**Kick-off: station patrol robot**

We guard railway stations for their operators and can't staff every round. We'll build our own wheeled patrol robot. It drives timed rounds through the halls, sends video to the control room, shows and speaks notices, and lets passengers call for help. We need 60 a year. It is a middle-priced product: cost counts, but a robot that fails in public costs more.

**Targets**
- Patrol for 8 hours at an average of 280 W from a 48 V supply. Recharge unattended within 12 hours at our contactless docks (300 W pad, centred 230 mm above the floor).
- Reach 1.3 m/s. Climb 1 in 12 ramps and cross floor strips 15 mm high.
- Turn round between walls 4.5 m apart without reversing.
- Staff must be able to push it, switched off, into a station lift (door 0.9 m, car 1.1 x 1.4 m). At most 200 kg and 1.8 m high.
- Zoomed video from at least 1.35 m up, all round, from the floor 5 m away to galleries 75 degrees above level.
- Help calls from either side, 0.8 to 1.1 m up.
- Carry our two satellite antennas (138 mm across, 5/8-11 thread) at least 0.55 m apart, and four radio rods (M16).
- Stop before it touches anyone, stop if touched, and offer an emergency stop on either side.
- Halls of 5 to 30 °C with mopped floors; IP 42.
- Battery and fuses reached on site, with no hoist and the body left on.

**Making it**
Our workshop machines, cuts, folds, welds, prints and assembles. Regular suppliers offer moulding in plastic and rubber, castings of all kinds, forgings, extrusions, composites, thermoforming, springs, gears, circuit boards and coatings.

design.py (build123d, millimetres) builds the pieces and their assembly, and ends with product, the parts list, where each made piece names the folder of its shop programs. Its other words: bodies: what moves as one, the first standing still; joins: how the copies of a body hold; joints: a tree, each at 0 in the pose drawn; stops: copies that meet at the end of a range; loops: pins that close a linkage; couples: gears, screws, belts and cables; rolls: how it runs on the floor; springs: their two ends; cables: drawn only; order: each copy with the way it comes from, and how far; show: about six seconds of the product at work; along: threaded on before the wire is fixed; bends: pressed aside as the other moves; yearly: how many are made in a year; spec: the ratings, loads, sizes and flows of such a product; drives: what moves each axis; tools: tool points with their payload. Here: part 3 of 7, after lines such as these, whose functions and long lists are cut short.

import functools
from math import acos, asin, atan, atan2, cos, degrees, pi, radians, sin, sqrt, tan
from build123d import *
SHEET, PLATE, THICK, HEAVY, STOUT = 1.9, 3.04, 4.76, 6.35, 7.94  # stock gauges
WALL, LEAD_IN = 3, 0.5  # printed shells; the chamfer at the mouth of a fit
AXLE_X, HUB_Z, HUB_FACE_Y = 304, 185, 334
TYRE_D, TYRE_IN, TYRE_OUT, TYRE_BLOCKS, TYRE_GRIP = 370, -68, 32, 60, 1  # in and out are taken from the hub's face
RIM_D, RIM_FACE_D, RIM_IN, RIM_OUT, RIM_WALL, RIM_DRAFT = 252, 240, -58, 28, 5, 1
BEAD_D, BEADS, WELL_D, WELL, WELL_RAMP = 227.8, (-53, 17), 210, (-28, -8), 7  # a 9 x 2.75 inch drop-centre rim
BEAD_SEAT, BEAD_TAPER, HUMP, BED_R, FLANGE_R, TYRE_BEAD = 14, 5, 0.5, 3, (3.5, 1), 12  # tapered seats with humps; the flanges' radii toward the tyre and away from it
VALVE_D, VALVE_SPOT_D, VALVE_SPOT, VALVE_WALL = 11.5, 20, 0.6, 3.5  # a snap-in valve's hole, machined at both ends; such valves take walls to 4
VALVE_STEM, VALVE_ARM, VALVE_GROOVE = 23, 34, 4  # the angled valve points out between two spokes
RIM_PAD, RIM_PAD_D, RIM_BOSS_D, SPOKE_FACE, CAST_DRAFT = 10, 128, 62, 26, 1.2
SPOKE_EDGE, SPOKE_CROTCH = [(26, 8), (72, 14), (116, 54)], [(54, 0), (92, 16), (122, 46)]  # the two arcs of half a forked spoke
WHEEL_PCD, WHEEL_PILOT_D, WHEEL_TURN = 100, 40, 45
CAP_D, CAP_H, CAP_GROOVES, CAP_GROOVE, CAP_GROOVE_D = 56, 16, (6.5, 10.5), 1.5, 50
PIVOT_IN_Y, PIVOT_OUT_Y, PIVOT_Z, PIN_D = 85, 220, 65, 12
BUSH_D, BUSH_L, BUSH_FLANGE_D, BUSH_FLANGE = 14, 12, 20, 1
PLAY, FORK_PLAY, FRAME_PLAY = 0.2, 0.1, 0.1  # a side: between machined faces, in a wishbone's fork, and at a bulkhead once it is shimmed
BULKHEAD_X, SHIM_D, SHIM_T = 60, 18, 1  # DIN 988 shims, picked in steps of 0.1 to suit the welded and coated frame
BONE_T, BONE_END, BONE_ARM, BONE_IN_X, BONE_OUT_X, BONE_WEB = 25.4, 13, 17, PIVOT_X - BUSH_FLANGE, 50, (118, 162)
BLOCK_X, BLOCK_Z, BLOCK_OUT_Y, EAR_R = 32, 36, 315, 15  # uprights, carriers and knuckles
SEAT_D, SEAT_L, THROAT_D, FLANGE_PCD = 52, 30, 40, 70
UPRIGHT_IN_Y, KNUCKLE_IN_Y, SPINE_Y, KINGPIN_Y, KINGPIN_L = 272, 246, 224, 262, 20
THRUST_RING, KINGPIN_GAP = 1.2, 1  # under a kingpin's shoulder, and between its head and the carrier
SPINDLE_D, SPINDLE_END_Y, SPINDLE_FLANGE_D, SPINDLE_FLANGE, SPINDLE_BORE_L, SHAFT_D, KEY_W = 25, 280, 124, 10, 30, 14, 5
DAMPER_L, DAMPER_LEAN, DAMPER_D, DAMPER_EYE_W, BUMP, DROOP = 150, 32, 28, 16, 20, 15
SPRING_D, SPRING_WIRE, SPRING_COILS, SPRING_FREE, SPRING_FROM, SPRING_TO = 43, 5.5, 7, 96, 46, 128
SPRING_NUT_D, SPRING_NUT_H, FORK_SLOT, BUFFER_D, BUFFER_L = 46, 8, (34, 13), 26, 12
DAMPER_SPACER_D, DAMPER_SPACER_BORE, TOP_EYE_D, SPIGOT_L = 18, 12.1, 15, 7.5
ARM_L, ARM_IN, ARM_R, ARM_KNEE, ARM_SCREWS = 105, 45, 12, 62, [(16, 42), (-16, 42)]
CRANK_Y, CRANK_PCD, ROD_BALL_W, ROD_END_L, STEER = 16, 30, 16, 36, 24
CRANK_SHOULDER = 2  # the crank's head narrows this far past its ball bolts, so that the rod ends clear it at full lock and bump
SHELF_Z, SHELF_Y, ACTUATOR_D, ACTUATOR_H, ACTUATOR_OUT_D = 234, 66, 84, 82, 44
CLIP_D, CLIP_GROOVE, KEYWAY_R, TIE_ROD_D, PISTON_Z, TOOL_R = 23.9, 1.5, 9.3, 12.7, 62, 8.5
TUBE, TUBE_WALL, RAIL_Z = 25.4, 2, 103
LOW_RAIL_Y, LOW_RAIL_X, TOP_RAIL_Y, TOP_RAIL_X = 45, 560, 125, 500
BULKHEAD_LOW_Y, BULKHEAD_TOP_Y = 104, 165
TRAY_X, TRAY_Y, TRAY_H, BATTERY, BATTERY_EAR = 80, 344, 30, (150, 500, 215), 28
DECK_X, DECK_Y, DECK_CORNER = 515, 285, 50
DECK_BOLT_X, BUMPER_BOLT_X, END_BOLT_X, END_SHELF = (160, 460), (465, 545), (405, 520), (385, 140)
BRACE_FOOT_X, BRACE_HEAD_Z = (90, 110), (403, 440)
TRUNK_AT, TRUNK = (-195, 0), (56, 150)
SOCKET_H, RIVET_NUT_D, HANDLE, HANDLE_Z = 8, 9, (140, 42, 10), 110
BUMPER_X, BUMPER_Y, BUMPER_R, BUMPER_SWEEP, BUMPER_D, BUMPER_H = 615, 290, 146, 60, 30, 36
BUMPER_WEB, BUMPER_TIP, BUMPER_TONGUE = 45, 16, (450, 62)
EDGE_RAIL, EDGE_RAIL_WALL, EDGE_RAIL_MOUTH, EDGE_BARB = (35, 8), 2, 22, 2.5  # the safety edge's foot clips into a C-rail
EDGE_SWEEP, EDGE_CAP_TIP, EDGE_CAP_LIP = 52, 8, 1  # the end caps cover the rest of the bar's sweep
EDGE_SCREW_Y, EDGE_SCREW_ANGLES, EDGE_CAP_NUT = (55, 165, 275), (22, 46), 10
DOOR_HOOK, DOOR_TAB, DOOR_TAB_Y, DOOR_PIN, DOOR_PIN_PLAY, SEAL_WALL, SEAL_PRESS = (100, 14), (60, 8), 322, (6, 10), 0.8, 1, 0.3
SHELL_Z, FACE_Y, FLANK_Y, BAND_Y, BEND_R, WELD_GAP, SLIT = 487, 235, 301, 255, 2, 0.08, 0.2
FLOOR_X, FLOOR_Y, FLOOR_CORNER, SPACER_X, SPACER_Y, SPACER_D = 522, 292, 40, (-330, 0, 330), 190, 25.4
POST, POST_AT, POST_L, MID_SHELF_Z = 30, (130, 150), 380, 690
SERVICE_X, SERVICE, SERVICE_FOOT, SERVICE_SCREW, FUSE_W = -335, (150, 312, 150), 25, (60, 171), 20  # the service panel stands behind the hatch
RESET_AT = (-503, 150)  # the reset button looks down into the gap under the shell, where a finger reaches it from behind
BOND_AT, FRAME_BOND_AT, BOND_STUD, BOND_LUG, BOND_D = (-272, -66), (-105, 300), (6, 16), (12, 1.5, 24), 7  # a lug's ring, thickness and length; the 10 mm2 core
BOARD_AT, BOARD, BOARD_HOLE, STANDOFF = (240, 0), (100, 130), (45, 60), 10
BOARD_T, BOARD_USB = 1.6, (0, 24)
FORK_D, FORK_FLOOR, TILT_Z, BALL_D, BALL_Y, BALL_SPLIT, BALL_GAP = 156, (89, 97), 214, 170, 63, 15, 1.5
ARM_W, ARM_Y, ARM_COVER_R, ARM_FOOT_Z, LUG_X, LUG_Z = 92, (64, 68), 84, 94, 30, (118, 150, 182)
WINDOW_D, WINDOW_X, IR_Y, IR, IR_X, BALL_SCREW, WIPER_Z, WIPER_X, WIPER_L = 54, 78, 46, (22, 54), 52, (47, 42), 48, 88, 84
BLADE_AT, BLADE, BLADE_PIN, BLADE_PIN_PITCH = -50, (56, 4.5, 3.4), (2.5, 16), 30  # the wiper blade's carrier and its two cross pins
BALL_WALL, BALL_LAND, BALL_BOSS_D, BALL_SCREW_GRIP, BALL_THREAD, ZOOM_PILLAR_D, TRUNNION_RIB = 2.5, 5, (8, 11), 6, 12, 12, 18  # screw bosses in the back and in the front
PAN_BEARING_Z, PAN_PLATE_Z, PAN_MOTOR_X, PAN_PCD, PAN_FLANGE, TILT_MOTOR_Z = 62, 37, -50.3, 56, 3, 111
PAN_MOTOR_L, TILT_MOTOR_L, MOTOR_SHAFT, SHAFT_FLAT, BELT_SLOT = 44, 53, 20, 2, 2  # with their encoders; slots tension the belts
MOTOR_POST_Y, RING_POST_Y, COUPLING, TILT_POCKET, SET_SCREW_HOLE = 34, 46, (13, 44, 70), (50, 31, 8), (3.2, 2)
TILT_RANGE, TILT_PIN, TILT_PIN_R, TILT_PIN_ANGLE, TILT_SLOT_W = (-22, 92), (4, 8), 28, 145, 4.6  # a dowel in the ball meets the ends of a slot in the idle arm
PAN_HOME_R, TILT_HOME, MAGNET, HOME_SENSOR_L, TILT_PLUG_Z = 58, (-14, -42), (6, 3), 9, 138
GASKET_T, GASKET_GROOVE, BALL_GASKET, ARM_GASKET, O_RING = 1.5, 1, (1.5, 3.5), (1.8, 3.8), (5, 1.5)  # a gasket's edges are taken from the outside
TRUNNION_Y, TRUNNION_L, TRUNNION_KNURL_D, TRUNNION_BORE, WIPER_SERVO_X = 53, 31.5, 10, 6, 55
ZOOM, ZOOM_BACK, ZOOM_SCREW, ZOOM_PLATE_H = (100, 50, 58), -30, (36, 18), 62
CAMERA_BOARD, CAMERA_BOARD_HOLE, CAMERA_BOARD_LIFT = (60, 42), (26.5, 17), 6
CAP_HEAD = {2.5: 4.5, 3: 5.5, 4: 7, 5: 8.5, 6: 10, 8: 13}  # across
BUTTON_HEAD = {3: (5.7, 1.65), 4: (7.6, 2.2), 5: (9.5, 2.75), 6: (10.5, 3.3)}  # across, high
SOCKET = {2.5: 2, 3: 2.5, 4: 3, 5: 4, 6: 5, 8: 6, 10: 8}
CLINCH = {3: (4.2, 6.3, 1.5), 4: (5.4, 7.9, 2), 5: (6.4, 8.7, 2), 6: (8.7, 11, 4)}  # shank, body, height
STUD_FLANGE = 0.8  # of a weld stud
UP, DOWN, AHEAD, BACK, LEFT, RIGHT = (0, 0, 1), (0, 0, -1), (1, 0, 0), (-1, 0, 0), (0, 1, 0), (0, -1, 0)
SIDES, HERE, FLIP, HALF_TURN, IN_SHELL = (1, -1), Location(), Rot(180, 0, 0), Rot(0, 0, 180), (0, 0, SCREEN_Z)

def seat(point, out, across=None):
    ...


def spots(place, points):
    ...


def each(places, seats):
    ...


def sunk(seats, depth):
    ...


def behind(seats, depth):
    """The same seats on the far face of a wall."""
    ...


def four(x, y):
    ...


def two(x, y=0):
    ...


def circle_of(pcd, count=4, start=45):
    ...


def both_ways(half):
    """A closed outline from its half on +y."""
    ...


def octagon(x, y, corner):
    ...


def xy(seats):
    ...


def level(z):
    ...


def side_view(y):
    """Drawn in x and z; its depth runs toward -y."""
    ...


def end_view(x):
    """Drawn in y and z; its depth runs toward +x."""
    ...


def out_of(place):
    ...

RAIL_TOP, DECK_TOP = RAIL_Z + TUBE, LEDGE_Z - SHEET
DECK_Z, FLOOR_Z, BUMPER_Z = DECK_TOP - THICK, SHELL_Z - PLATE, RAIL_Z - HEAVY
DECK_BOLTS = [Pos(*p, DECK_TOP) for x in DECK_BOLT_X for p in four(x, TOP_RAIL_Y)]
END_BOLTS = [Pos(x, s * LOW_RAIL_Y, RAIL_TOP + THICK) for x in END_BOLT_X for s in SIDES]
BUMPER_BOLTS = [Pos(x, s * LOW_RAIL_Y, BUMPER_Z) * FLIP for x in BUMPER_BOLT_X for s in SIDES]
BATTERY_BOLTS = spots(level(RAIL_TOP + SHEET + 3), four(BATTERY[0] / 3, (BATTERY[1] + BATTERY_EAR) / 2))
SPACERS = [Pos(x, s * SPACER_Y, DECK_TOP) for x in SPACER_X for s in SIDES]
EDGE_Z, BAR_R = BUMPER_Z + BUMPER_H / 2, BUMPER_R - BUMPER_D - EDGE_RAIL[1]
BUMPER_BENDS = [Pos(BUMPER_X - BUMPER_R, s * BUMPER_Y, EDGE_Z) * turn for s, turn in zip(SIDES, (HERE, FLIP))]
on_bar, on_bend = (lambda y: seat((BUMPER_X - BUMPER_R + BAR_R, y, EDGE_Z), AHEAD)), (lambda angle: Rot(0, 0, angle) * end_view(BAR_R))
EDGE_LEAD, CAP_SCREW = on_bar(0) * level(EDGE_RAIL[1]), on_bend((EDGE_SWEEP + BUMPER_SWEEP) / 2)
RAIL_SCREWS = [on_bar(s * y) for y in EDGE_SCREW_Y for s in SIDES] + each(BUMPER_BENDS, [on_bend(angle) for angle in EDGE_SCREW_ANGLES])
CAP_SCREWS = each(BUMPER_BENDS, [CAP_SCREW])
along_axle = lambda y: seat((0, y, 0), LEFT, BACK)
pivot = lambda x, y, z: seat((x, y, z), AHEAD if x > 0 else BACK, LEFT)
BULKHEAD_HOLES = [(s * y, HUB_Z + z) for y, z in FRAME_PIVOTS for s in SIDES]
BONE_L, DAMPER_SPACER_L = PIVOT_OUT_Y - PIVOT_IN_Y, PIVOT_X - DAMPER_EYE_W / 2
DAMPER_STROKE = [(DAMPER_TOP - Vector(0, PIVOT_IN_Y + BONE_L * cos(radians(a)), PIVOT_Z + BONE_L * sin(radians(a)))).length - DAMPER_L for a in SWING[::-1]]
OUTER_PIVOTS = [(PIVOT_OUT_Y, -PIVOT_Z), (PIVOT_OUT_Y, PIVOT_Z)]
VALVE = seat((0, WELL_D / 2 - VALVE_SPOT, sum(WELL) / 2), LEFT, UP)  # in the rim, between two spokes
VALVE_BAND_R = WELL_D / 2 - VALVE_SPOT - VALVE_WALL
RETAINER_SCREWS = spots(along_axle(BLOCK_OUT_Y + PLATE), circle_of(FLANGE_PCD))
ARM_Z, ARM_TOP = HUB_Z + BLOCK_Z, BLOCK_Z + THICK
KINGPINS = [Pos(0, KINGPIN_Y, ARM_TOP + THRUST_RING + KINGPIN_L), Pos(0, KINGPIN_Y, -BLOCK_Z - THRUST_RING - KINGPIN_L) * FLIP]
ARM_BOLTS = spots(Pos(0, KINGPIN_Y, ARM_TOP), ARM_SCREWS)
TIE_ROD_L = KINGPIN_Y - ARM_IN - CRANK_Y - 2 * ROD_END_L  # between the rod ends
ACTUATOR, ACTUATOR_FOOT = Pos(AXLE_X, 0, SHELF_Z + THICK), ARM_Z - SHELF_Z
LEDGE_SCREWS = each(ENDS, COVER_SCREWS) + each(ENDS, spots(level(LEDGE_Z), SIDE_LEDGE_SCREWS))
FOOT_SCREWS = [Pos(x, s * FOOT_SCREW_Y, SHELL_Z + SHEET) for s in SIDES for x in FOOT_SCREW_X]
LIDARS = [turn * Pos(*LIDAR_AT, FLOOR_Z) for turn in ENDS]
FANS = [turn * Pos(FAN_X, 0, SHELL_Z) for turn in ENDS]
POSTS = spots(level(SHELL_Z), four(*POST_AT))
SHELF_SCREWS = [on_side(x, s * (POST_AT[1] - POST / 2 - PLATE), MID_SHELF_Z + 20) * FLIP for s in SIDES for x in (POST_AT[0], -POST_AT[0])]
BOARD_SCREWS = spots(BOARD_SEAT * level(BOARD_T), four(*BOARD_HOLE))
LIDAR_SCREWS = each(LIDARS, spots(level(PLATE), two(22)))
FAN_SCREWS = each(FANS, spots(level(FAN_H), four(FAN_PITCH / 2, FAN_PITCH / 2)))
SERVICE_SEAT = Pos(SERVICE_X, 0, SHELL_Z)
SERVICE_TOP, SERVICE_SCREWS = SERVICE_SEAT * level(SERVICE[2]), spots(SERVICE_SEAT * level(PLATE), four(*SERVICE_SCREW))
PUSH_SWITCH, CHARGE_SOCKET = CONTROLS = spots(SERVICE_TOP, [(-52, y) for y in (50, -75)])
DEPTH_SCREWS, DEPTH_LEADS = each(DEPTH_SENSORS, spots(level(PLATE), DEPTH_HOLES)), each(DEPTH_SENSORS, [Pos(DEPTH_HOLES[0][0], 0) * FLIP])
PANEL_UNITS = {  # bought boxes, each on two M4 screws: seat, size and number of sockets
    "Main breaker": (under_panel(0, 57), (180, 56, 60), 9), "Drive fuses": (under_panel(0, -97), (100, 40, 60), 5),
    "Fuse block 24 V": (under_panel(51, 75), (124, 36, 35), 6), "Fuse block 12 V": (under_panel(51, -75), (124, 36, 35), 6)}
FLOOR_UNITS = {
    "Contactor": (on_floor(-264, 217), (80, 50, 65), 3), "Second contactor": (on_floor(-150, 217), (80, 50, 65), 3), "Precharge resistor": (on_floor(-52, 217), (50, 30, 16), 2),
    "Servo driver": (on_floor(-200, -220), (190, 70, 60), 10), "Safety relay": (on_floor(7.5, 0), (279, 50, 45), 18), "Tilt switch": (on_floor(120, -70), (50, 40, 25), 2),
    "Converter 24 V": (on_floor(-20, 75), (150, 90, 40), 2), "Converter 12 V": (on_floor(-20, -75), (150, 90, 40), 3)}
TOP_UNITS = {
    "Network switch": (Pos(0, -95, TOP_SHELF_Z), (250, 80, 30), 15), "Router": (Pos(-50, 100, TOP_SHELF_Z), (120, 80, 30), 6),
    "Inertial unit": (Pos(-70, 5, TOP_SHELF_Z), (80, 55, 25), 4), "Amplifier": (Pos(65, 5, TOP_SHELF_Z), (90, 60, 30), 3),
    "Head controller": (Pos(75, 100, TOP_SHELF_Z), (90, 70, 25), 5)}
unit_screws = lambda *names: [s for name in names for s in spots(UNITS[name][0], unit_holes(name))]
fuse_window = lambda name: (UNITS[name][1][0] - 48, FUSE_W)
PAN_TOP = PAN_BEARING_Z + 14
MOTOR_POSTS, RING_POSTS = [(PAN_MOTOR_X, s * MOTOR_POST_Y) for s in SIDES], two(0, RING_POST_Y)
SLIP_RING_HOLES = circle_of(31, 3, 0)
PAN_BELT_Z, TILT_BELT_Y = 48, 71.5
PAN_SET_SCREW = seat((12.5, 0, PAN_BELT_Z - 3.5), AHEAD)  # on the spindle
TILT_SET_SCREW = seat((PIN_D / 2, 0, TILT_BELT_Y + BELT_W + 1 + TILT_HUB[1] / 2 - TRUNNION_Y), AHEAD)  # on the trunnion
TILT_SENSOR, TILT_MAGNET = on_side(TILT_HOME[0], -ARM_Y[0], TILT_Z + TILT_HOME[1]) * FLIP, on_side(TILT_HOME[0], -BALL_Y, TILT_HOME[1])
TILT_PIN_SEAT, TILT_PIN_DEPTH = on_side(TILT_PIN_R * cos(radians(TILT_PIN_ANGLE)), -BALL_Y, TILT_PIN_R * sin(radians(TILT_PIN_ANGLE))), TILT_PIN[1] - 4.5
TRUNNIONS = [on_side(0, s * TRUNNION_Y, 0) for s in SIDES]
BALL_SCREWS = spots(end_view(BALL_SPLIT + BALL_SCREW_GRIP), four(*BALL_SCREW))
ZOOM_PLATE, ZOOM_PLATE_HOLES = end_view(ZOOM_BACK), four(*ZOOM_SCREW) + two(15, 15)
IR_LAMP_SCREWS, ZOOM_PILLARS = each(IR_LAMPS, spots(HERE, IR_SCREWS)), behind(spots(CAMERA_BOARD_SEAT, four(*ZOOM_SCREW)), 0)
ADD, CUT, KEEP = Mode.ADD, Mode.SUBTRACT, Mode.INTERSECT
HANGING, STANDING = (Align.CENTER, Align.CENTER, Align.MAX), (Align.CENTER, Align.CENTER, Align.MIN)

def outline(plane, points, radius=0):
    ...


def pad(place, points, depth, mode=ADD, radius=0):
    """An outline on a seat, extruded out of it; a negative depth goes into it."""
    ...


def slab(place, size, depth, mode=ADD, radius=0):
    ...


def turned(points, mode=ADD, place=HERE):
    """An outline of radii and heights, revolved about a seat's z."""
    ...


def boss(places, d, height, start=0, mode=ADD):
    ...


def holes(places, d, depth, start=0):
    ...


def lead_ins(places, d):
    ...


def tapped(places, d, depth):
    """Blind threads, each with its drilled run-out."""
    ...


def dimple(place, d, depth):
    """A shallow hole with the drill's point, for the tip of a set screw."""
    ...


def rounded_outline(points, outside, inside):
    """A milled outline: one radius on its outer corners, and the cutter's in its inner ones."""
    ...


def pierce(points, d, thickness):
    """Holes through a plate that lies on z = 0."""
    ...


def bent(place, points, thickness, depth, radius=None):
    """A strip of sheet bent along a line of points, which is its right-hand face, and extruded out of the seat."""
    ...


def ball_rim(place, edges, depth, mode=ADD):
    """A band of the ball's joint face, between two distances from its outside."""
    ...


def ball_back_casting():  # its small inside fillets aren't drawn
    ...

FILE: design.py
def make_ball_back():
    with BuildPart() as back:
        add(ball_back_casting())
        boss(TRUNNIONS, TRUNNION_KNURL_D, 20, mode=CUT)
        lead_ins(sunk(TRUNNIONS, TRUNNION_Y - BALL_Y), TRUNNION_KNURL_D)
        tapped(sunk(BALL_SCREWS, BALL_SCREW_GRIP) + ZOOM_PILLARS, 3, BALL_THREAD)
        holes([TILT_PIN_SEAT], TILT_PIN[0] + 0.1, TILT_PIN_DEPTH)
        holes([TILT_MAGNET], MAGNET[0] + 0.2, MAGNET[1])
    return back.part


def make_ball_seal():
    with BuildPart() as seal:
        ball_rim(HERE, BALL_GASKET, GASKET_T)
    return seal.part


def make_wiper_arm():
    with BuildPart() as arm:
        pad(HERE, [(8, -7), (8, 7), (-14, 7), (-22, 3), (-WIPER_L, 3), (-WIPER_L, -3), (-22, -3), (-14, -7)], SHEET, radius=2)
        slab(HERE, (3.7, 3.7), SHEET, CUT, 0.3)
    return arm.part


def wiper_carrier():
    with BuildPart() as carrier:
        slab(HERE, BLADE[:2], -BLADE[2])
        boss([seat((s * BLADE_PIN_PITCH / 2, -BLADE_PIN[1] / 2, -BLADE[2] / 2), LEFT) for s in SIDES], *BLADE_PIN)
    return carrier.part


def wiper_blade():  # the lip is pressed 0.4 onto the glass
    return pane((BLADE[0], 0.8), WINDOW_X + 2.6 + BLADE[2] - WIPER_X)


# ---- Wheels
def rim_windows():
    with BuildSketch() as spoke:
        with BuildLine():
            for s in SIDES:
                edge, crotch = ([(x, s * y) for x, y in arc] for arc in (SPOKE_EDGE, SPOKE_CROTCH))
                ThreePointArc(*edge)
                ThreePointArc(*crotch)
                Line(edge[-1], crotch[-1])
                Line(edge[0], (0, 0))
        make_face()
    with BuildSketch() as windows:
        Circle(RIM_FACE_D / 2 - 2.5)
        Circle(RIM_BOSS_D / 2, mode=CUT)
        with PolarLocations(0, 4, WHEEL_TURN):
            add(spoke.sketch, mode=CUT)
        fillet(windows.vertices(), 2.5)
    return windows.sketch


def rim_inside():
    """The barrel as cast, from the back of the spokes to its inner edge."""
    under, barrel, knee = VALVE_BAND_R - 1.8, BEAD_D / 2 - RIM_WALL, WELL[0] - 3
    return [(under - RIM_DRAFT, RIM_PAD), (under, knee), (barrel - RIM_DRAFT, knee - WELL_RAMP), (barrel, RIM_IN)]


def rim_openings():
    """The windows with their draft, dished inside the outer flange."""
    barrel, face, top = BEAD_D / 2 - RIM_WALL, RIM_FACE_D / 2, RIM_OUT + 4
    with BuildPart() as openings:
        extrude(level(RIM_PAD) * rim_windows(), top - RIM_PAD, dir=UP, taper=-CAST_DRAFT)
        turned([(0, RIM_PAD), (barrel - 1.6, RIM_PAD), (barrel - 1.3, BEADS[1] + 2.5), (face + 2, RIM_OUT - 1), (face + 2, top), (0, top)], KEEP)
    return openings.part


def rim_bed(side):
    """The corners of the tyre's bed, from a flange's tip to the well, and their radii."""
    bead, edge, well = BEAD_D / 2, BEADS[side > 0], WELL[side > 0]
    corners = [(RIM_D / 2, edge), (bead, edge), (bead - BEAD_SEAT * tan(radians(BEAD_TAPER)), edge - side * BEAD_SEAT), (bead + HUMP, well + side * WELL_RAMP), (WELL_D / 2, well)]
    return dict(zip(corners, [FLANGE_R[0]] + 4 * [BED_R]))


def rim_outside():
    """The turned outside from the inner face to the outer one, as corners with their radii."""
    return {(RIM_D / 2, RIM_IN): FLANGE_R[1], **rim_bed(-1), **dict(reversed(rim_bed(1).items())), (RIM_D / 2, RIM_OUT): FLANGE_R[1]}


def valve_band():
    """The barrel is bored true where the valve's bead sits."""
    return [(VALVE_BAND_R, RIM_IN), (VALVE_BAND_R, WELL[1]), (VALVE_BAND_R - 3, WELL[1] + 3)]


def make_rim():  # the casting's small inside fillets aren't drawn
    face, pilot = RIM_FACE_D / 2, WHEEL_PILOT_D / 2
    with BuildPart() as rim:
        with BuildSketch(Plane.XZ) as section:
            Polygon((pilot, 0), (RIM_PAD_D / 2, 0), (RIM_PAD_D / 2 + 4, RIM_PAD), *rim_inside(), *rim_outside(), (face, RIM_OUT), (face - 2, SPOKE_FACE), (pilot, SPOKE_FACE), align=None)
            for corner, radius in rim_outside().items():
                fillet(section.vertices().sort_by_distance(corner)[0], radius)
        revolve(axis=Axis.Z)
        add(rim_openings(), mode=CUT)
        turned([(0, RIM_IN), *valve_band(), (0, valve_band()[-1][1])], CUT)
        pierce(circle_of(WHEEL_PCD, start=WHEEL_TURN + 45), 11, RIM_PAD)
        boss([VALVE], VALVE_SPOT_D, RIM_WALL, mode=CUT)
        holes([VALVE], VALVE_D, 2 * RIM_WALL)
    return rim.part


def make_tyre():  # tubeless; its beads are levered over the flange by way of the well, and the air seats them
    r, mid, half = TYRE_D / 2, (TYRE_IN + TYRE_OUT) / 2, (TYRE_OUT - TYRE_IN) / 2
    lip, bead = RIM_D / 2, (BEAD_D - TYRE_GRIP) / 2
    on_seat = lambda edge, side, inward: (bead - inward * tan(radians(BEAD_TAPER)), edge - side * inward)
    with BuildPart() as tyre:
        with BuildSketch(Plane.XZ):
            with BuildLine():
                for s in SIDES:
                    edge, rib = BEADS[s > 0], (RIM_OUT if s > 0 else RIM_IN) - s * 2
                    ThreePointArc((lip + 0.5, rib), (r - 36, mid + s * half), (r - 18, mid + s * (half - 4)))
                    ThreePointArc((r - 18, mid + s * (half - 4)), (r - 7, mid + s * (half - 12)), (r - 2, mid + s * (half - 24)))
                    Polyline((lip + 0.5, rib), (lip + 0.5, edge), (bead + BED_R, edge), on_seat(edge, s, BED_R), on_seat(edge, s, TYRE_BEAD), (r - 30, mid + s * (half - 11)), (r - 14, mid + s * 22), (r - 14, mid))
                ThreePointArc((r - 2, mid + half - 24), (r, mid), (r - 2, mid - half + 24))
            make_face()
            with Locations(*[(r, mid + z) for z in (-15, 0, 15)]):
                Rectangle(9, 4, mode=CUT)
        revolve(axis=Axis.Z)
        with BuildPart(mode=Mode.PRIVATE) as sipe:
            for s in SIDES:
                pad(side_view(1.5), [(r + 2, mid + s * 20), (r - 5, mid + s * 24), (r - 11, mid + s * 37), (r - 24, mid + s * half), (r + 2, mid + s * half)], 3)
        with PolarLocations(0, TYRE_BLOCKS):
            add(sipe.part, mode=CUT)
    return tyre.part


def valve():
    """A rubber foot, whose groove snaps into the rim, and a bent brass stem with its cap."""
    neck, cap = VALVE_D / 2 + 0.25, seat((VALVE_ARM, 0, -VALVE_STEM), AHEAD)
    with BuildPart() as part:
        with BuildLine(Plane.XZ) as stem:
            FilletPolyline((0, 0), (0, -VALVE_STEM), (VALVE_ARM - 1, -VALVE_STEM), radius=10)
        with BuildSketch() as section:
            Circle(3)
        sweep(section.sketch, stem.line)
        turned([(0, 4), (7.5, 4), (9, 0), (neck, 0), (neck, -VALVE_GROOVE), (neck + 0.8, -VALVE_GROOVE - 0.5), (3.8, -12), (0, -12)])
        boss([cap], 9.6, -11)
    return part.part


def hub_cap_profile():
    r, plug = CAP_D / 2, WHEEL_PILOT_D / 2 + 0.04
    return [(r - 4, CAP_H), (r - 2, CAP_H - 2), (r - 2, 4), (r, 4), (r, 0), (plug, 0), (plug, -9), (plug - 0.6, -10)], [(17, -10), (17, CAP_H - 4)]


def make_hub_cap():
    outside, inside = hub_cap_profile()
    with BuildPart() as cap:
        turned([(0, CAP_H), *outside, *inside, (0, CAP_H - 4)])
        for z in CAP_GROOVES:
            turned([(CAP_GROOVE_D / 2, z), (CAP_D / 2, z), (CAP_D / 2, z + CAP_GROOVE), (CAP_GROOVE_D / 2, z + CAP_GROOVE)], CUT)
    return cap.part


# ---- Bumpers
def bumper_strip(half, sweep):
    """A section, given by its upper half in depths from the bar's face and heights, run along the bumper and round both its bends."""
    section = [(BUMPER_X - BUMPER_R + BAR_R + depth, EDGE_Z + z) for depth, z in both_ways(half)]
    pad(side_view(BUMPER_Y), section, 2 * BUMPER_Y)
    for s, bend in zip(SIDES, BUMPER_BENDS):
        revolve(outline(Plane(side_view(s * BUMPER_Y)), section), Axis(bend.position, out_of(bend)), sweep)


def rolled_bar():
    with BuildPart() as bar:
        bumper_strip([(0, BUMPER_H / 2), (-STOUT, BUMPER_H / 2)], BUMPER_SWEEP)
        holes([on_bar(0)], 8, STOUT)
    return bar.part


def make_bumper_bar():
    with BuildPart() as bar:
        add(rolled_bar())
        holes(RAIL_SCREWS, 4, STOUT + 1)  # M4
        holes(CAP_SCREWS, 4.5, STOUT + 1)
    return bar.part


def make_bumper_plate():
    """Backs the bar from tip to tip; its tongue lies under the rails."""
    r, (start, half) = BAR_R - STOUT, BUMPER_TONGUE
    on_arc = lambda radius, angle, s: (BUMPER_X - BUMPER_R + radius * cos(radians(angle)), s * (BUMPER_Y + radius * sin(radians(angle))))
    with BuildPart() as plate:
        with BuildSketch():
            with BuildLine():
                for s in SIDES:
                    knee = on_arc(r - BUMPER_WEB, 0, s)
                    ThreePointArc(*[on_arc(r, BUMPER_SWEEP * k / 2, s) for k in range(3)])
                    FilletPolyline(on_arc(r, BUMPER_SWEEP, s), on_arc(r - BUMPER_TIP, BUMPER_SWEEP, s), knee, (knee[0], s * half), (start, s * half), (start, 0), radius=8)
                Line(on_arc(r, 0, 1), on_arc(r, 0, -1))
            make_face()
        extrude(amount=HEAVY, dir=UP)
        pierce(xy(BUMPER_BOLTS), 6.6, HEAVY)
    return plate.part


def edge_rail():
    (height, depth), wall, mouth = EDGE_RAIL, EDGE_RAIL_WALL, EDGE_RAIL_MOUTH / 2
    with BuildPart() as profile:
        bumper_strip([(wall, height / 2 - wall), (depth - wall, height / 2 - wall), (depth - wall, mouth), (depth, mouth), (depth, height / 2), (0, height / 2)], EDGE_SWEEP)
        boss(RAIL_SCREWS, 4.5, wall + 1, -0.5, CUT)
        boss([on_bar(0)], 8, wall, mode=CUT)
    return profile.part


def edge_nose(grow=0):
    """The upper half of the rubber's rounded front."""
    return [(EDGE_RAIL[1] + depth, z + grow) for depth, z in ((BUMPER_D, 5), (27, 12), (21, 17), (13, BUMPER_H / 2))]


def safety_edge():  # its switching chamber isn't drawn
    root, lip, mouth, half = EDGE_RAIL[1], EDGE_RAIL[1] - EDGE_RAIL_WALL, EDGE_RAIL_MOUTH / 2, BUMPER_H / 2
    waist = [(root + 12, half - 1.5), (root + 10, half - 1.5), (root + 9, half), (root, half)]
    foot = [(root, mouth), (lip, mouth), (lip, mouth + EDGE_BARB), (lip - 3.5, mouth - 1), (lip - 3.5, mouth - 5), (root, mouth - 6)]
    with BuildPart() as edge:
        bumper_strip(edge_nose() + waist + foot, EDGE_SWEEP)
    return edge.part


def edge_cap():
    """Shuts the end of rail and rubber, and covers the bar's tip; drawn about the middle of the bend."""
    section = [(BAR_R + depth, z) for depth, z in both_ways(edge_nose(EDGE_CAP_LIP) + [(0, BUMPER_H / 2 + EDGE_CAP_LIP)])]
    start, tip = (Rot(0, 0, angle) * side_view(0) for angle in (EDGE_SWEEP, BUMPER_SWEEP))
    with BuildPart() as cap:
        revolve(outline(Plane(start), section), Axis.Z, BUMPER_SWEEP - EDGE_SWEEP)
        pad(tip, section, -EDGE_CAP_TIP)
        boss([CAP_SCREW], 4, EDGE_CAP_NUT + 1, -1, CUT)
    return cap.part


# ---- Frame: welded steel
def make_bulkhead():
    with BuildPart() as bulkhead:
        pad(HERE, [(s * y, z) for s in SIDES for y, z in [(BULKHEAD_LOW_Y, RAIL_Z), (BULKHEAD_LOW_Y, 275), (BULKHEAD_TOP_Y, 350), (BULKHEAD_TOP_Y, DECK_Z)][::s]], THICK, radius=8)
        slab(Pos(0, 188), (2 * SHELF_Y, 88), THICK, CUT, 10)
        pad(HERE, [(s * y, z) for s in SIDES for y, z in [(70, 256), (82, 290), (112, 345), (112, 400)][::s]], THICK, CUT, 10)
        for s in SIDES:
            slab(Pos(s * LOW_RAIL_Y, RAIL_Z), (TUBE + 0.2, 2 * TUBE), THICK, CUT)
            slab(Pos(s * TOP_RAIL_Y, DECK_Z), (TUBE + 0.2, 2 * TUBE), THICK, CUT)
        pierce(BULKHEAD_HOLES, PIN_D, THICK)
        lead_ins(spots(level(THICK), BULKHEAD_HOLES) + behind(spots(HERE, BULKHEAD_HOLES), 0), PIN_D)
    return bulkhead.part


def make_brace():
    bulkhead_x = AXLE_X - BULKHEAD_X
    with BuildPart() as brace:
        pad(HERE, [(x, RAIL_TOP) for x in BRACE_FOOT_X] + [(bulkhead_x, z) for z in BRACE_HEAD_Z], THICK)
    return brace.part


def nut_seats(on_top, under=()):
    return [Pos(x, 0, TUBE / 2) for x in on_top] + [FLIP * Pos(s * x, 0, TUBE / 2) for x in under for s in SIDES]


def rail(half_length, nuts):
    with BuildPart() as tube:
        slab(end_view(-half_length), (TUBE, TUBE), 2 * half_length, radius=3)
        slab(end_view(-half_length), (TUBE - 2 * TUBE_WALL, TUBE - 2 * TUBE_WALL), 2 * half_length, CUT, 3 - TUBE_WALL)
        holes(nuts, RIVET_NUT_D, TUBE_WALL)
    return tube.part


def make_low_rail():
    return rail(LOW_RAIL_X, nut_seats(END_BOLT_X, BUMPER_BOLT_X))


def make_top_rail():
    return rail(TOP_RAIL_X, nut_seats([s * x for x in DECK_BOLT_X for s in SIDES]))


def make_steering_shelf():
    with BuildPart() as shelf:
        slab(HERE, (2 * (BULKHEAD_X - THICK), 2 * SHELF_Y), THICK)
        pierce([(0, 0)], ACTUATOR_OUT_D + 4, THICK)
        pierce(circle_of(FLANGE_PCD), 5.5, THICK)
    return shelf.part


def make_battery_tray():
    with BuildPart() as tray:
        bent(side_view(TRAY_Y), [(-TRAY_X, TRAY_H), (-TRAY_X, 0), (TRAY_X, 0), (TRAY_X, TRAY_H)], SHEET, 2 * TRAY_Y, BEND_R)
        pierce(xy(BATTERY_BOLTS), CLINCH[6][0], SHEET)
        for s in SIDES:
            slab(Pos(0, s * (DOOR_TAB_Y + 0.6)), (DOOR_TAB[0] + 1, 3), SHEET, CUT)
    return tray.part


def make_deck():
    with BuildPart() as deck:
        pad(HERE, octagon(DECK_X, DECK_Y, DECK_CORNER), THICK, radius=10)
        slab(Pos(*TRUNK_AT), TRUNK, THICK, CUT, 15)
        pierce(xy(DECK_BOLTS), 6.6, THICK)
        pierce(xy(SPACERS), CLINCH[6][0], THICK)
        pierce(xy(LEDGE_SCREWS), 4, THICK)  # M4
    return deck.part


def make_end_shelf():
    start, half = END_SHELF
    with BuildPart() as shelf:
        pad(HERE, both_ways([(LOW_RAIL_X, half), (start, half)]), THICK, radius=3)
        pierce(xy(END_BOLTS), 6.6, THICK)
        pierce(xy(unit_screws("Charger")), 4.5, THICK)
    return shelf.part

# ---- Suspension, hubs and steering
def wishbone_outline():
    start, end, (near, far) = PIVOT_IN_Y - BONE_END, PIVOT_OUT_Y + BONE_END, BONE_WEB
    fork_x = BLOCK_X + BUSH_FLANGE + FORK_PLAY
    half = [(BONE_IN_X - BONE_ARM, near), (BONE_IN_X - BONE_ARM, start), (BONE_IN_X, start), (BONE_IN_X, near), (BONE_OUT_X, far), (BONE_OUT_X, end), (fork_x, end), (fork_x, far)]
    return rounded_outline(half + [(-x, y) for x, y in half[::-1]], 3, TOOL_R)


def make_wishbone():
    with BuildPart() as bone:
        extrude(wishbone_outline(), BONE_T / 2, both=True)
        holes([pivot(BONE_IN_X, PIVOT_IN_Y, 0)], BUSH_D, 2 * BONE_IN_X)
        holes([pivot(BONE_OUT_X, PIVOT_OUT_Y, 0)], PIN_D, 2 * BONE_OUT_X)
        lead_ins([pivot(s * BONE_IN_X, PIVOT_IN_Y, 0) for s in SIDES], BUSH_D)
        lead_ins([pivot(s * BONE_OUT_X, PIVOT_OUT_Y, 0) for s in SIDES], PIN_D)
    return bone.part


def upright_outline():
    inner, top = PIVOT_OUT_Y - EAR_R, PIVOT_Z + EAR_R
    return rounded_outline(both_ways([(BLOCK_OUT_Y, 42), (PIVOT_OUT_Y + EAR_R, top), (inner, top), (inner, 40), (UPRIGHT_IN_Y, 40)]), 8, TOOL_R)


def carrier_outline():
    inner, top, nose, gap = PIVOT_OUT_Y - EAR_R, PIVOT_Z + EAR_R, KINGPIN_Y + EAR_R, BUSH_FLANGE + PLAY
    ear = lambda face: [(SPINE_Y, face + gap), (nose, face + gap), (nose, face + KINGPIN_L - KINGPIN_GAP), (KINGPIN_Y - 16, face + KINGPIN_L - KINGPIN_GAP), (PIVOT_OUT_Y + 13, top), (inner, top)]
    return rounded_outline(ear(ARM_TOP + THRUST_RING) + [(y, -z) for y, z in ear(BLOCK_Z + THRUST_RING)[::-1]], 4, TOOL_R)


def pivot_ears():
    """Seats for the bushes, and the slot for the damper's eye."""
    holes([pivot(BLOCK_X, *p) for p in OUTER_PIVOTS], BUSH_D, 2 * BLOCK_X)
    lead_ins([pivot(s * BLOCK_X, *p) for p in OUTER_PIVOTS for s in SIDES], BUSH_D)
    length, below = FORK_SLOT
    slab(Pos(0, PIVOT_OUT_Y - EAR_R, PIVOT_Z - below), (DAMPER_EYE_W + 2 * PLAY, 2 * length), 40, CUT, DAMPER_EYE_W / 2)


def bearing_seat():
    face = along_axle(BLOCK_OUT_Y)
    holes([face], SEAT_D, SEAT_L)  # two 6205
    lead_ins([face], SEAT_D)
    holes([face], THROAT_D, BLOCK_OUT_Y - KNUCKLE_IN_Y)


def make_upright():
    with BuildPart() as upright:
        extrude(Plane.YZ * upright_outline(), BLOCK_X, both=True)
        pivot_ears()
        bearing_seat()
        holes(RETAINER_SCREWS, 5.5, PLATE + BLOCK_OUT_Y - UPRIGHT_IN_Y)
    return upright.part


def make_carrier():
    with BuildPart() as carrier:
        extrude(Plane.YZ * carrier_outline(), BLOCK_X, both=True)
        pivot_ears()
        holes(KINGPINS, BUSH_D, KINGPIN_L)
    return carrier.part


def knuckle_outline():
    return rounded_outline(four(BLOCK_X, BLOCK_Z), 5, TOOL_R)


def make_knuckle():
    with BuildPart() as knuckle:
        extrude(Plane(along_axle(KNUCKLE_IN_Y)) * knuckle_outline(), BLOCK_OUT_Y - KNUCKLE_IN_Y, dir=LEFT)
        bearing_seat()
        tapped(sunk(RETAINER_SCREWS, PLATE), 5, 11)
        holes([Pos(0, KINGPIN_Y, BLOCK_Z)], 10, 2 * BLOCK_Z)  # M10
        tapped(sunk(ARM_BOLTS, THICK), 5, 9)
    return knuckle.part


def make_retainer():
    with BuildPart() as retainer:
        slab(HERE, (2 * BLOCK_X, 2 * BLOCK_X), PLATE, radius=7)
        pierce([(0, 0)], SEAT_D - 6, PLATE)
        pierce(circle_of(FLANGE_PCD), 5.5, PLATE)
    return retainer.part


def spindle_profile():
    """Outside and bore, as radii and heights from the wheel's face inward."""
    shoulder, end, r, pilot = BLOCK_OUT_Y - HUB_FACE_Y, SPINDLE_END_Y - HUB_FACE_Y, SPINDLE_D / 2 + 0.004, WHEEL_PILOT_D / 2 - 0.04
    flange, clip = SPINDLE_FLANGE_D / 2, shoulder - SEAT_L
    return ([(pilot - 1, 8), (pilot, 7), (pilot, 0), (flange, 0), (flange, -SPINDLE_FLANGE), (16, -SPINDLE_FLANGE), (16, shoulder), (r, shoulder), (r, clip),
             (CLIP_D / 2, clip), (CLIP_D / 2, clip - CLIP_GROOVE), (r, clip - CLIP_GROOVE), (r, end + 1), (r - 1, end)],
            [(SHAFT_D / 2, end), (SHAFT_D / 2, end + SPINDLE_BORE_L), (10, end + SPINDLE_BORE_L), (10, 8)])


def make_spindle():
    outside, bore = spindle_profile()
    with BuildPart() as spindle:
        turned(outside + bore)
        lead_ins([level(bore[0][1]) * FLIP], SHAFT_D)
        slab(Pos(KEYWAY_R / 2, 0, bore[0][1]), (KEYWAY_R, KEY_W), SPINDLE_BORE_L, CUT)  # DIN 6885 keyway
        holes(spots(HERE, circle_of(WHEEL_PCD, start=WHEEL_TURN + 45)), 10, SPINDLE_FLANGE)  # M10
        holes(spots(HERE, circle_of(FLANGE_PCD)), 10.5, SPINDLE_FLANGE)  # for the driver
    return spindle.part


def sleeve(d, bore, length, lead=0.5):
    """A plain turned ring with broken edges."""
    with BuildPart() as ring:
        turned([(bore / 2, 0), (d / 2 - lead, 0), (d / 2, lead), (d / 2, length - lead), (d / 2 - lead, length), (bore / 2, length)])
    return ring.part


def damper_spacer_profile():
    """From the spigot, which is pressed into the damper's top eye, to the end at the bulkhead."""
    spigot, r = TOP_EYE_D / 2 + 0.04, DAMPER_SPACER_D / 2
    return [(spigot - LEAD_IN, -SPIGOT_L), (spigot, LEAD_IN - SPIGOT_L), (spigot, 0), (r, 0), (r, DAMPER_SPACER_L - 1), (r - 1, DAMPER_SPACER_L)]


def make_damper_spacer():  # turns on the pin
    with BuildPart() as spacer:
        turned([(DAMPER_SPACER_BORE / 2, -SPIGOT_L), *damper_spacer_profile(), (DAMPER_SPACER_BORE / 2, DAMPER_SPACER_L)])
        lead_ins([level(DAMPER_SPACER_L)], DAMPER_SPACER_BORE)
    return spacer.part


def make_spring_nut():
    return sleeve(SPRING_NUT_D, DAMPER_D, SPRING_NUT_H)  # M28 x 1.5, knurled


def make_spring():
    with BuildPart() as spring:
        Cylinder(SPRING_D / 2, SPRING_TO - SPRING_FROM, align=STANDING)
        boss([HERE], SPRING_D - 2 * SPRING_WIRE, SPRING_TO - SPRING_FROM, mode=CUT)
    return spring.part


def make_steering_arm():
    r, (screw_x, screw_y) = ARM_R, ARM_SCREWS[0]
    with BuildPart() as arm:
        pad(HERE, [(screw_x + 10, screw_y + 9), (-screw_x - 10, screw_y + 9), (-34, r), (-ARM_KNEE - 5, r), (-ARM_L - 17, 1 - ARM_IN), (-ARM_L - 1, -ARM_IN - 17), (5 - ARM_KNEE, -r), (16, -r), (screw_x + 10, 8)], THICK, radius=8)
        pierce([(0, 0)], 10.2, THICK)
        pierce([(-ARM_L, -ARM_IN)], 8.2, THICK)
        pierce(ARM_SCREWS, 5.5, THICK)
    return arm.part


def make_crank():
    with BuildPart() as crank:
        pad(HERE, both_ways([(22, 22), (-22, 22), (-55, 14), (-ARM_L + CRANK_SHOULDER, CRANK_Y + ARM_R), (-ARM_L - ARM_R, CRANK_Y + ARM_R)]), THICK, radius=10)
        pierce(circle_of(CRANK_PCD), 6.6, THICK)
        pierce([(-ARM_L, s * CRANK_Y) for s in SIDES], 8.2, THICK)
    return crank.part


def make_tie_rod():
    half, end = TIE_ROD_L / 2 - 8, TIE_ROD_L / 2 + 14
    with BuildPart() as rod:
        turned([(r, z) for z, r in [(-end, 0), (-end, 3.2), (0.8 - end, 4), (-half, 4), (-half, TIE_ROD_D / 2), (half, TIE_ROD_D / 2), (half, 4), (end - 0.8, 4), (end, 3.2), (end, 0)]])  # M8
    return rod.part


# ---- Floor and rack
def make_floor():
    with BuildPart() as floor:
        pad(HERE, octagon(FLOOR_X, FLOOR_Y, FLOOR_CORNER), PLATE, radius=10)
        slab(Pos(*TRUNK_AT), TRUNK, PLATE, CUT, 15)
        for fan in xy(FANS):
            for y in range(-30, 31, 10):
                slab(Pos(*fan) * Pos(0, y), (2 * round(sqrt(38 ** 2 - y ** 2)), 6.5), PLATE, CUT, 3)
        pierce(xy(SPACERS), 6.6, PLATE)
        pierce(xy(FOOT_SCREWS), CLINCH[6][0], PLATE)
        pierce(xy(POSTS), 9, PLATE)
        pierce(xy(LIDARS), 12, PLATE)
        pierce(xy(LIDAR_SCREWS), 4.5, PLATE)
        pierce(xy(DEPTH_LEADS), 12, PLATE)
        pierce(xy(DEPTH_SCREWS), 4.5, PLATE)
        pierce([RESET_AT], 22.3, PLATE)
        pierce([BOND_AT], BOND_STUD[0], PLATE)
        pierce(xy(FAN_SCREWS + SERVICE_SCREWS + unit_screws(*FLOOR_UNITS)), CLINCH[4][0], PLATE)
        pierce(xy(BOARD_SCREWS), 4.2, PLATE)
    return floor.part


def make_service_panel():
    (l, w, h), local = SERVICE, lambda seats: each([SERVICE_SEAT.inverse()], seats)
    y, foot = w / 2, w / 2 + SERVICE_FOOT
    with BuildPart() as panel:
        for line in ([(y, h / 2), (y, h), (-y, h), (-y, h / 2)], [(y - PLATE, h / 2), (y - PLATE, 0), (foot, 0)], [(-foot, 0), (PLATE - y, 0), (PLATE - y, h / 2)]):
            bent(end_view(-l / 2), line, PLATE, l, 4)
        holes(local(SERVICE_SCREWS + behind(unit_screws(*PANEL_UNITS), PLATE)), 4.5, PLATE)
        holes(local(CONTROLS), 22.3, PLATE)
        for name, (place, _, _) in PANEL_UNITS.items():
            slab(local([place])[0], fuse_window(name), -PLATE, CUT, 3)
    return panel.part


def make_spacer():
    return sleeve(SPACER_D, 6.6, FLOOR_Z - DECK_TOP)


def post_outline():
    """30 x 30 profile with 8 mm slots."""
    slot = [(-4, 15), (-4, 12.8), (-8.2, 12.8), (-8.2, 10.5), (-4, 6.3), (4, 6.3), (8.2, 10.5), (8.2, 12.8), (4, 12.8), (4, 15), (14, 15), (15, 14)]
    return [tuple(round(v, 1) for v in Vector(p).rotate(Axis.Z, -90 * k))[:2] for k in range(4) for p in slot]


def make_post():
    with BuildPart() as post:
        pad(HERE, post_outline(), POST_L)
        pierce([(0, 0)], 6.8, POST_L)
        holes([level(POST_L), FLIP], 8, 22)  # M8
    return post.part


def make_middle_shelf():
    x, y = POST_AT[0] + POST / 2, POST_AT[1] - POST / 2
    with BuildPart() as shelf:
        bent(end_view(-x), [(-y, 34), (-y, -PLATE), (y, -PLATE), (y, 34)], PLATE, 2 * x, 4)
        holes(each([level(-MID_SHELF_Z)], SHELF_SCREWS), 5.5, PLATE)
        holes(spots(HERE, xy(unit_screws("Computer"))), 4.5, PLATE)
    return shelf.part


def make_top_shelf():
    with BuildPart() as shelf:
        slab(HERE, (2 * POST_AT[0] + POST, 2 * POST_AT[1] + POST), PLATE, radius=8)
        pierce(xy(POSTS), 9, PLATE)
        pierce(xy(unit_screws(*TOP_UNITS)), 4.5, PLATE)
    return shelf.part


def make_lamp_board():
    with BuildPart() as board:
        slab(HERE, BOARD, BOARD_T)
        pierce(four(*BOARD_HOLE), 3.2, BOARD_T)
    return board.part


# ---- Inside the camera head
def pan_housing_profile():
    return [(16.5, PAN_BEARING_Z - 4), (23, PAN_BEARING_Z - 4), (23, PAN_TOP - PAN_FLANGE), (33, PAN_TOP - PAN_FLANGE), (33, PAN_TOP), (19, PAN_TOP), (18.5, PAN_TOP - 0.5), (18.5, PAN_BEARING_Z), (16.5, PAN_BEARING_Z)]


def make_pan_housing():
    with BuildPart() as housing:
        turned(pan_housing_profile())  # two 6805
        holes(spots(level(PAN_TOP), circle_of(PAN_PCD)), 3.2, PAN_FLANGE)
    return housing.part


def pan_spindle_profile():
    """The outside from the foot up, and the bore from the top down: tight on the coupling's upper end, and clear of the rest of it."""
    foot, top, r, (d, _, end) = PAN_BELT_Z - 6, FORK_FLOOR[0], 12.504, COUPLING
    return ([(r - 0.6, foot), (r, foot + 0.6), (r, PAN_TOP), (14.3, PAN_TOP), (14.3, top - PAN_FLANGE), (27, top - PAN_FLANGE), (27, top)],
            [(d / 2 - 0.25, top), (d / 2 - 0.25, end - 8), (d / 2 + 1.5, end - 9), (d / 2 + 1.5, foot)])


def make_pan_spindle():
    with BuildPart() as spindle:
        turned(sum(pan_spindle_profile(), []))
        dimple(PAN_SET_SCREW, *SET_SCREW_HOLE)
        holes(spots(level(FORK_FLOOR[0]), circle_of(PAN_PCD - 12)), 3.2, PAN_FLANGE)
    return spindle.part


def slots(points, d, thickness, travel, turn=0):
    with BuildSketch() as cut:
        with Locations(*points):
            SlotCenterToCenter(travel, d, rotation=turn)
    extrude(cut.sketch, thickness, dir=UP, mode=CUT)


def make_pan_plate():  # slides with its motor to tension the belt, and is screwed tight from below
    with BuildPart() as plate:
        pad(HERE, both_ways([(19, 19), (9, MOTOR_POST_Y + 7), (-9, MOTOR_POST_Y + 7), (-19, 19)]), PLATE, radius=4)
        pierce([(0, 0)], 22.3, PLATE)  # NEMA 14
        pierce(four(13, 13), 3.4, PLATE)
        slots(two(0, MOTOR_POST_Y), 3.8, PLATE, 2 * BELT_SLOT)
    return plate.part


def make_slip_ring_plate():
    with BuildPart() as plate:
        pad(HERE, both_ways([(21, 15), (6, RING_POST_Y + 7), (-6, RING_POST_Y + 7), (-21, 15)]), PLATE, radius=4)
        pierce(RING_POSTS, 3.8, PLATE)
        pierce([(0, 0)], 13, PLATE)
        pierce(SLIP_RING_HOLES, 3, PLATE)  # M3
    return plate.part


def make_tilt_plate():
    with BuildPart() as plate:
        slab(HERE, (48, 29), SHEET, radius=2)
        pierce([(0, 0)], 22.3, SHEET)  # NEMA 11
        pierce(four(11.5, 11.5), 2.8, SHEET)
        slots(two(20), 2.5, SHEET, BELT_SLOT, 90)
    return plate.part


def trunnion_profile(head):
    """The knurled end, the bearing's seat, and on the idle side a head."""
    r, knurl, shoulder, face = PIN_D / 2 + 0.002, TRUNNION_KNURL_D / 2 + 0.04, BALL_Y - TRUNNION_Y, ARM_Y[1] + 2 - TRUNNION_Y
    end = [(r, face), (7.2, face), (7.2, face + 1.5)] if head else [(r, TRUNNION_L - 0.5), (r - 0.5, TRUNNION_L)]
    return [(knurl - 0.5, 0), (knurl, 0.5), (knurl, shoulder), (r - 0.3, shoulder), (r, shoulder + 0.3), *end]


def make_drive_trunnion():
    with BuildPart() as pin:
        turned([(0, 0), *trunnion_profile(False), (0, TRUNNION_L)])
        dimple(TILT_SET_SCREW, *SET_SCREW_HOLE)
    return pin.part


def make_idle_trunnion():
    outside = trunnion_profile(True)
    with BuildPart() as pin:
        turned([(TRUNNION_BORE / 2, 0), *outside, (TRUNNION_BORE / 2, outside[-1][1])])
    return pin.part


def make_zoom_plate():  # of steel, so that it balances the ball
    with BuildPart() as plate:
        slab(HERE, (2 * ZOOM_SCREW[0] + 12, ZOOM_PLATE_H), HEAVY, radius=5)
        pierce(ZOOM_PLATE_HOLES, 3.4, HEAVY)
        pierce(four(*CAMERA_BOARD_HOLE), 3, HEAVY)  # M3
    return plate.part


# ---- Bought fasteners and machine parts
def revolved(points):
    with BuildPart() as part:
        turned(points)
    return part.part


def hexagon(place, across, height, mode=ADD):
    pad(place, circle_of(across / cos(pi / 6), 6, 0), height, mode)


@functools.cache
def cap_screw(d, length):
    r = CAP_HEAD[d] / 2
    with BuildPart() as screw:
        turned([(0, -length), (d * 0.38, -length), (d / 2, d * 0.12 - length), (d / 2, 0), (r, 0), (r, d * 0.9), (r - d * 0.1, d), (0, d)])
        hexagon(level(d), SOCKET[d], -d * 0.55, CUT)
    return screw.part


@functools.cache
def button_screw(d, length):
    r, h = BUTTON_HEAD[d][0] / 2, BUTTON_HEAD[d][1]
    with BuildPart() as screw:
        turned([(0, -length), (d * 0.38, -length), (d / 2, d * 0.12 - length), (d / 2, 0), (r, 0), (r, h * 0.2), (r * 0.8, h * 0.65), (r * 0.45, h), (0, h)])
        hexagon(level(h), SOCKET[d] * 0.8, -h * 0.6, CUT)
    return screw.part


@functools.cache
def tapping_screw(d, length):
    r, h = d * 0.95, d * 0.83
    with BuildPart() as screw:
        turned([(0, -length), (d * 0.1, -length), (d / 2, d * 0.8 - length), (d / 2, 0), (r, 0), (r, h * 0.55), (r * 0.65, h), (0, h)])
        for turn in (0, 90):
            slab(level(h) * Rot(0, 0, turn), (d, d / 5), -h / 2, CUT)
    return screw.part


@functools.cache
def shoulder_screw(length):
    r = PIN_D / 2 - 0.02
    with BuildPart() as screw:
        turned([(0, -length - 16), (4.4, -length - 16), (5, -length - 15.4), (5, -length), (r - 0.3, -length), (r, 0.3 - length), (r, 0), (9, 0), (9, 8.4), (8.4, 9), (0, 9)])
        hexagon(level(9), 6, -5, CUT)
    return screw.part


def nut(d, across, height, collar=0):
    with BuildPart() as part:
        hexagon(HERE, across, height)
        if collar:
            boss([level(height)], across - 1, collar)
        boss([HERE], d, height + collar, mode=CUT)
    return part.part


def wheel_bolt():
    length = RIM_PAD + SPINDLE_FLANGE
    with BuildPart() as bolt:
        turned([(0, -length), (4.2, -length), (5, 0.8 - length), (5, 0), (10, 0), (10, 1.5), (7, 3), (7, 13), (5.5, 15.5), (3, 17), (0, 17)])
        hexagon(level(2), 15, 10)
    return bolt.part


def ring(d, bore, height, start=0):
    return revolved([(bore / 2, start), (d / 2, start), (d / 2, start + height), (bore / 2, start + height)])


def pin(d, length):
    return revolved([(0, 0), (d / 2, 0), (d / 2, -length), (0, -length)])


def weld_stud(d, length):
    flange = d / 2 + 0.75
    return revolved([(0, 0), (flange, 0), (flange, STUD_FLANGE), (d / 2, STUD_FLANGE), (d / 2, length), (0, length)])


def clinch_nut(d):
    shank, body, height = CLINCH[d]
    return revolved([(d / 2, -0.9), (shank / 2, -0.9), (shank / 2, 0), (body / 2, 0), (body / 2, height), (d / 2, height)])


def bush():
    bore = PIN_D / 2 + 0.03
    return revolved([(bore, 0), (BUSH_FLANGE_D / 2, 0), (BUSH_FLANGE_D / 2, -BUSH_FLANGE), (BUSH_D / 2 + 0.02, -BUSH_FLANGE), (BUSH_D / 2 + 0.02, 0.5 - BUSH_L), (BUSH_D / 2 - 0.3, -BUSH_L), (bore, -BUSH_L)])


def circlip():
    with BuildPart() as clip:
        add(ring(31, CLIP_D, -1.2))
        slab(Pos(0, 14), (3, 8), -1.2, CUT)
    return clip.part


def slot_nut():
    with BuildPart() as part:
        pad(side_view(10), [(-7.8, 0), (-7.8, -2.1), (-4, -5.9), (4, -5.9), (7.8, -2.1), (7.8, 0)], 20)
        holes([HERE], 5, 6)
    return part.part


def damper_eye(z, toward, d, bore):
    eye = seat((DAMPER_EYE_W / 2, 0, z), AHEAD, LEFT)
    boss([eye], d, -DAMPER_EYE_W)
    slab(level(z), (DAMPER_EYE_W, 14), toward)
    holes([eye], bore, DAMPER_EYE_W)


def damper_body():
    floor, roof, top = PISTON_Z + DAMPER_STROKE[0] - 4, PISTON_Z + 8 + DAMPER_STROKE[1], SPRING_TO - 4 - BUFFER_L + DAMPER_STROKE[0]  # it meets the buffer with the piston 4 off its floor
    with BuildPart() as body:
        turned([(0, 24), (DAMPER_D / 2, 24), (DAMPER_D / 2, top), (5.05, top), (5.05, roof), (10, roof), (10, floor), (0, floor)])
        damper_eye(0, 24, 20, PIN_D + 0.06)
    return body.part


def damper_rod():
    with BuildPart() as rod:
        turned([(0, PISTON_Z), (9.95, PISTON_Z), (9.95, PISTON_Z + 8), (5, PISTON_Z + 8), (5, SPRING_TO - 4), (15.5, SPRING_TO - 4), (15.5, SPRING_TO), (23, SPRING_TO), (23, SPRING_TO + 4), (0, SPRING_TO + 4)])
        damper_eye(DAMPER_L, SPRING_TO + 4 - DAMPER_L, 23, TOP_EYE_D)
    return rod.part


def buffer():
    r = BUFFER_D / 2
    return revolved([(5, 0), (r, 0), (r, -BUFFER_L / 3), (r - 3, -BUFFER_L), (5, -BUFFER_L)])


def rod_end():
    with BuildPart() as end:
        Cylinder(12, 9)
        boss([along_axle(10)], 9, 8)
        boss([along_axle(17)], 14, ROD_END_L - 17)
        Sphere(8.04, mode=CUT)
        holes([along_axle(ROD_END_L)], 8, 17)
    return end.part


def rod_ball():
    with BuildPart() as ball:
        Sphere(8)
        Cylinder(5.2, ROD_BALL_W)
        Cylinder(4.05, ROD_BALL_W, mode=CUT)
    return ball.part


def actuator_case():
    with BuildPart() as case:
        turned([(ACTUATOR_OUT_D / 2 + 0.1, 0), (ACTUATOR_D / 2, 0), (ACTUATOR_D / 2, 40), (ACTUATOR_D / 2 - 3, 42), (ACTUATOR_D / 2 - 3, ACTUATOR_H), (0, ACTUATOR_H), (0, 20), (ACTUATOR_OUT_D / 2 + 0.1, 20)])
        boss(spots(HERE, circle_of(FLANGE_PCD)), 5, 12, mode=CUT)
        for y in (-12, 12):
            slab(Pos(0, y, ACTUATOR_H), (18, 14), SOCKET_H)
    return case.part


def actuator_output():
    with BuildPart() as output:
        boss([level(ACTUATOR_FOOT)], ACTUATOR_OUT_D, 19.9 - ACTUATOR_FOOT)
        boss(spots(level(ACTUATOR_FOOT), circle_of(CRANK_PCD)), 6, 12, mode=CUT)
    return output.part
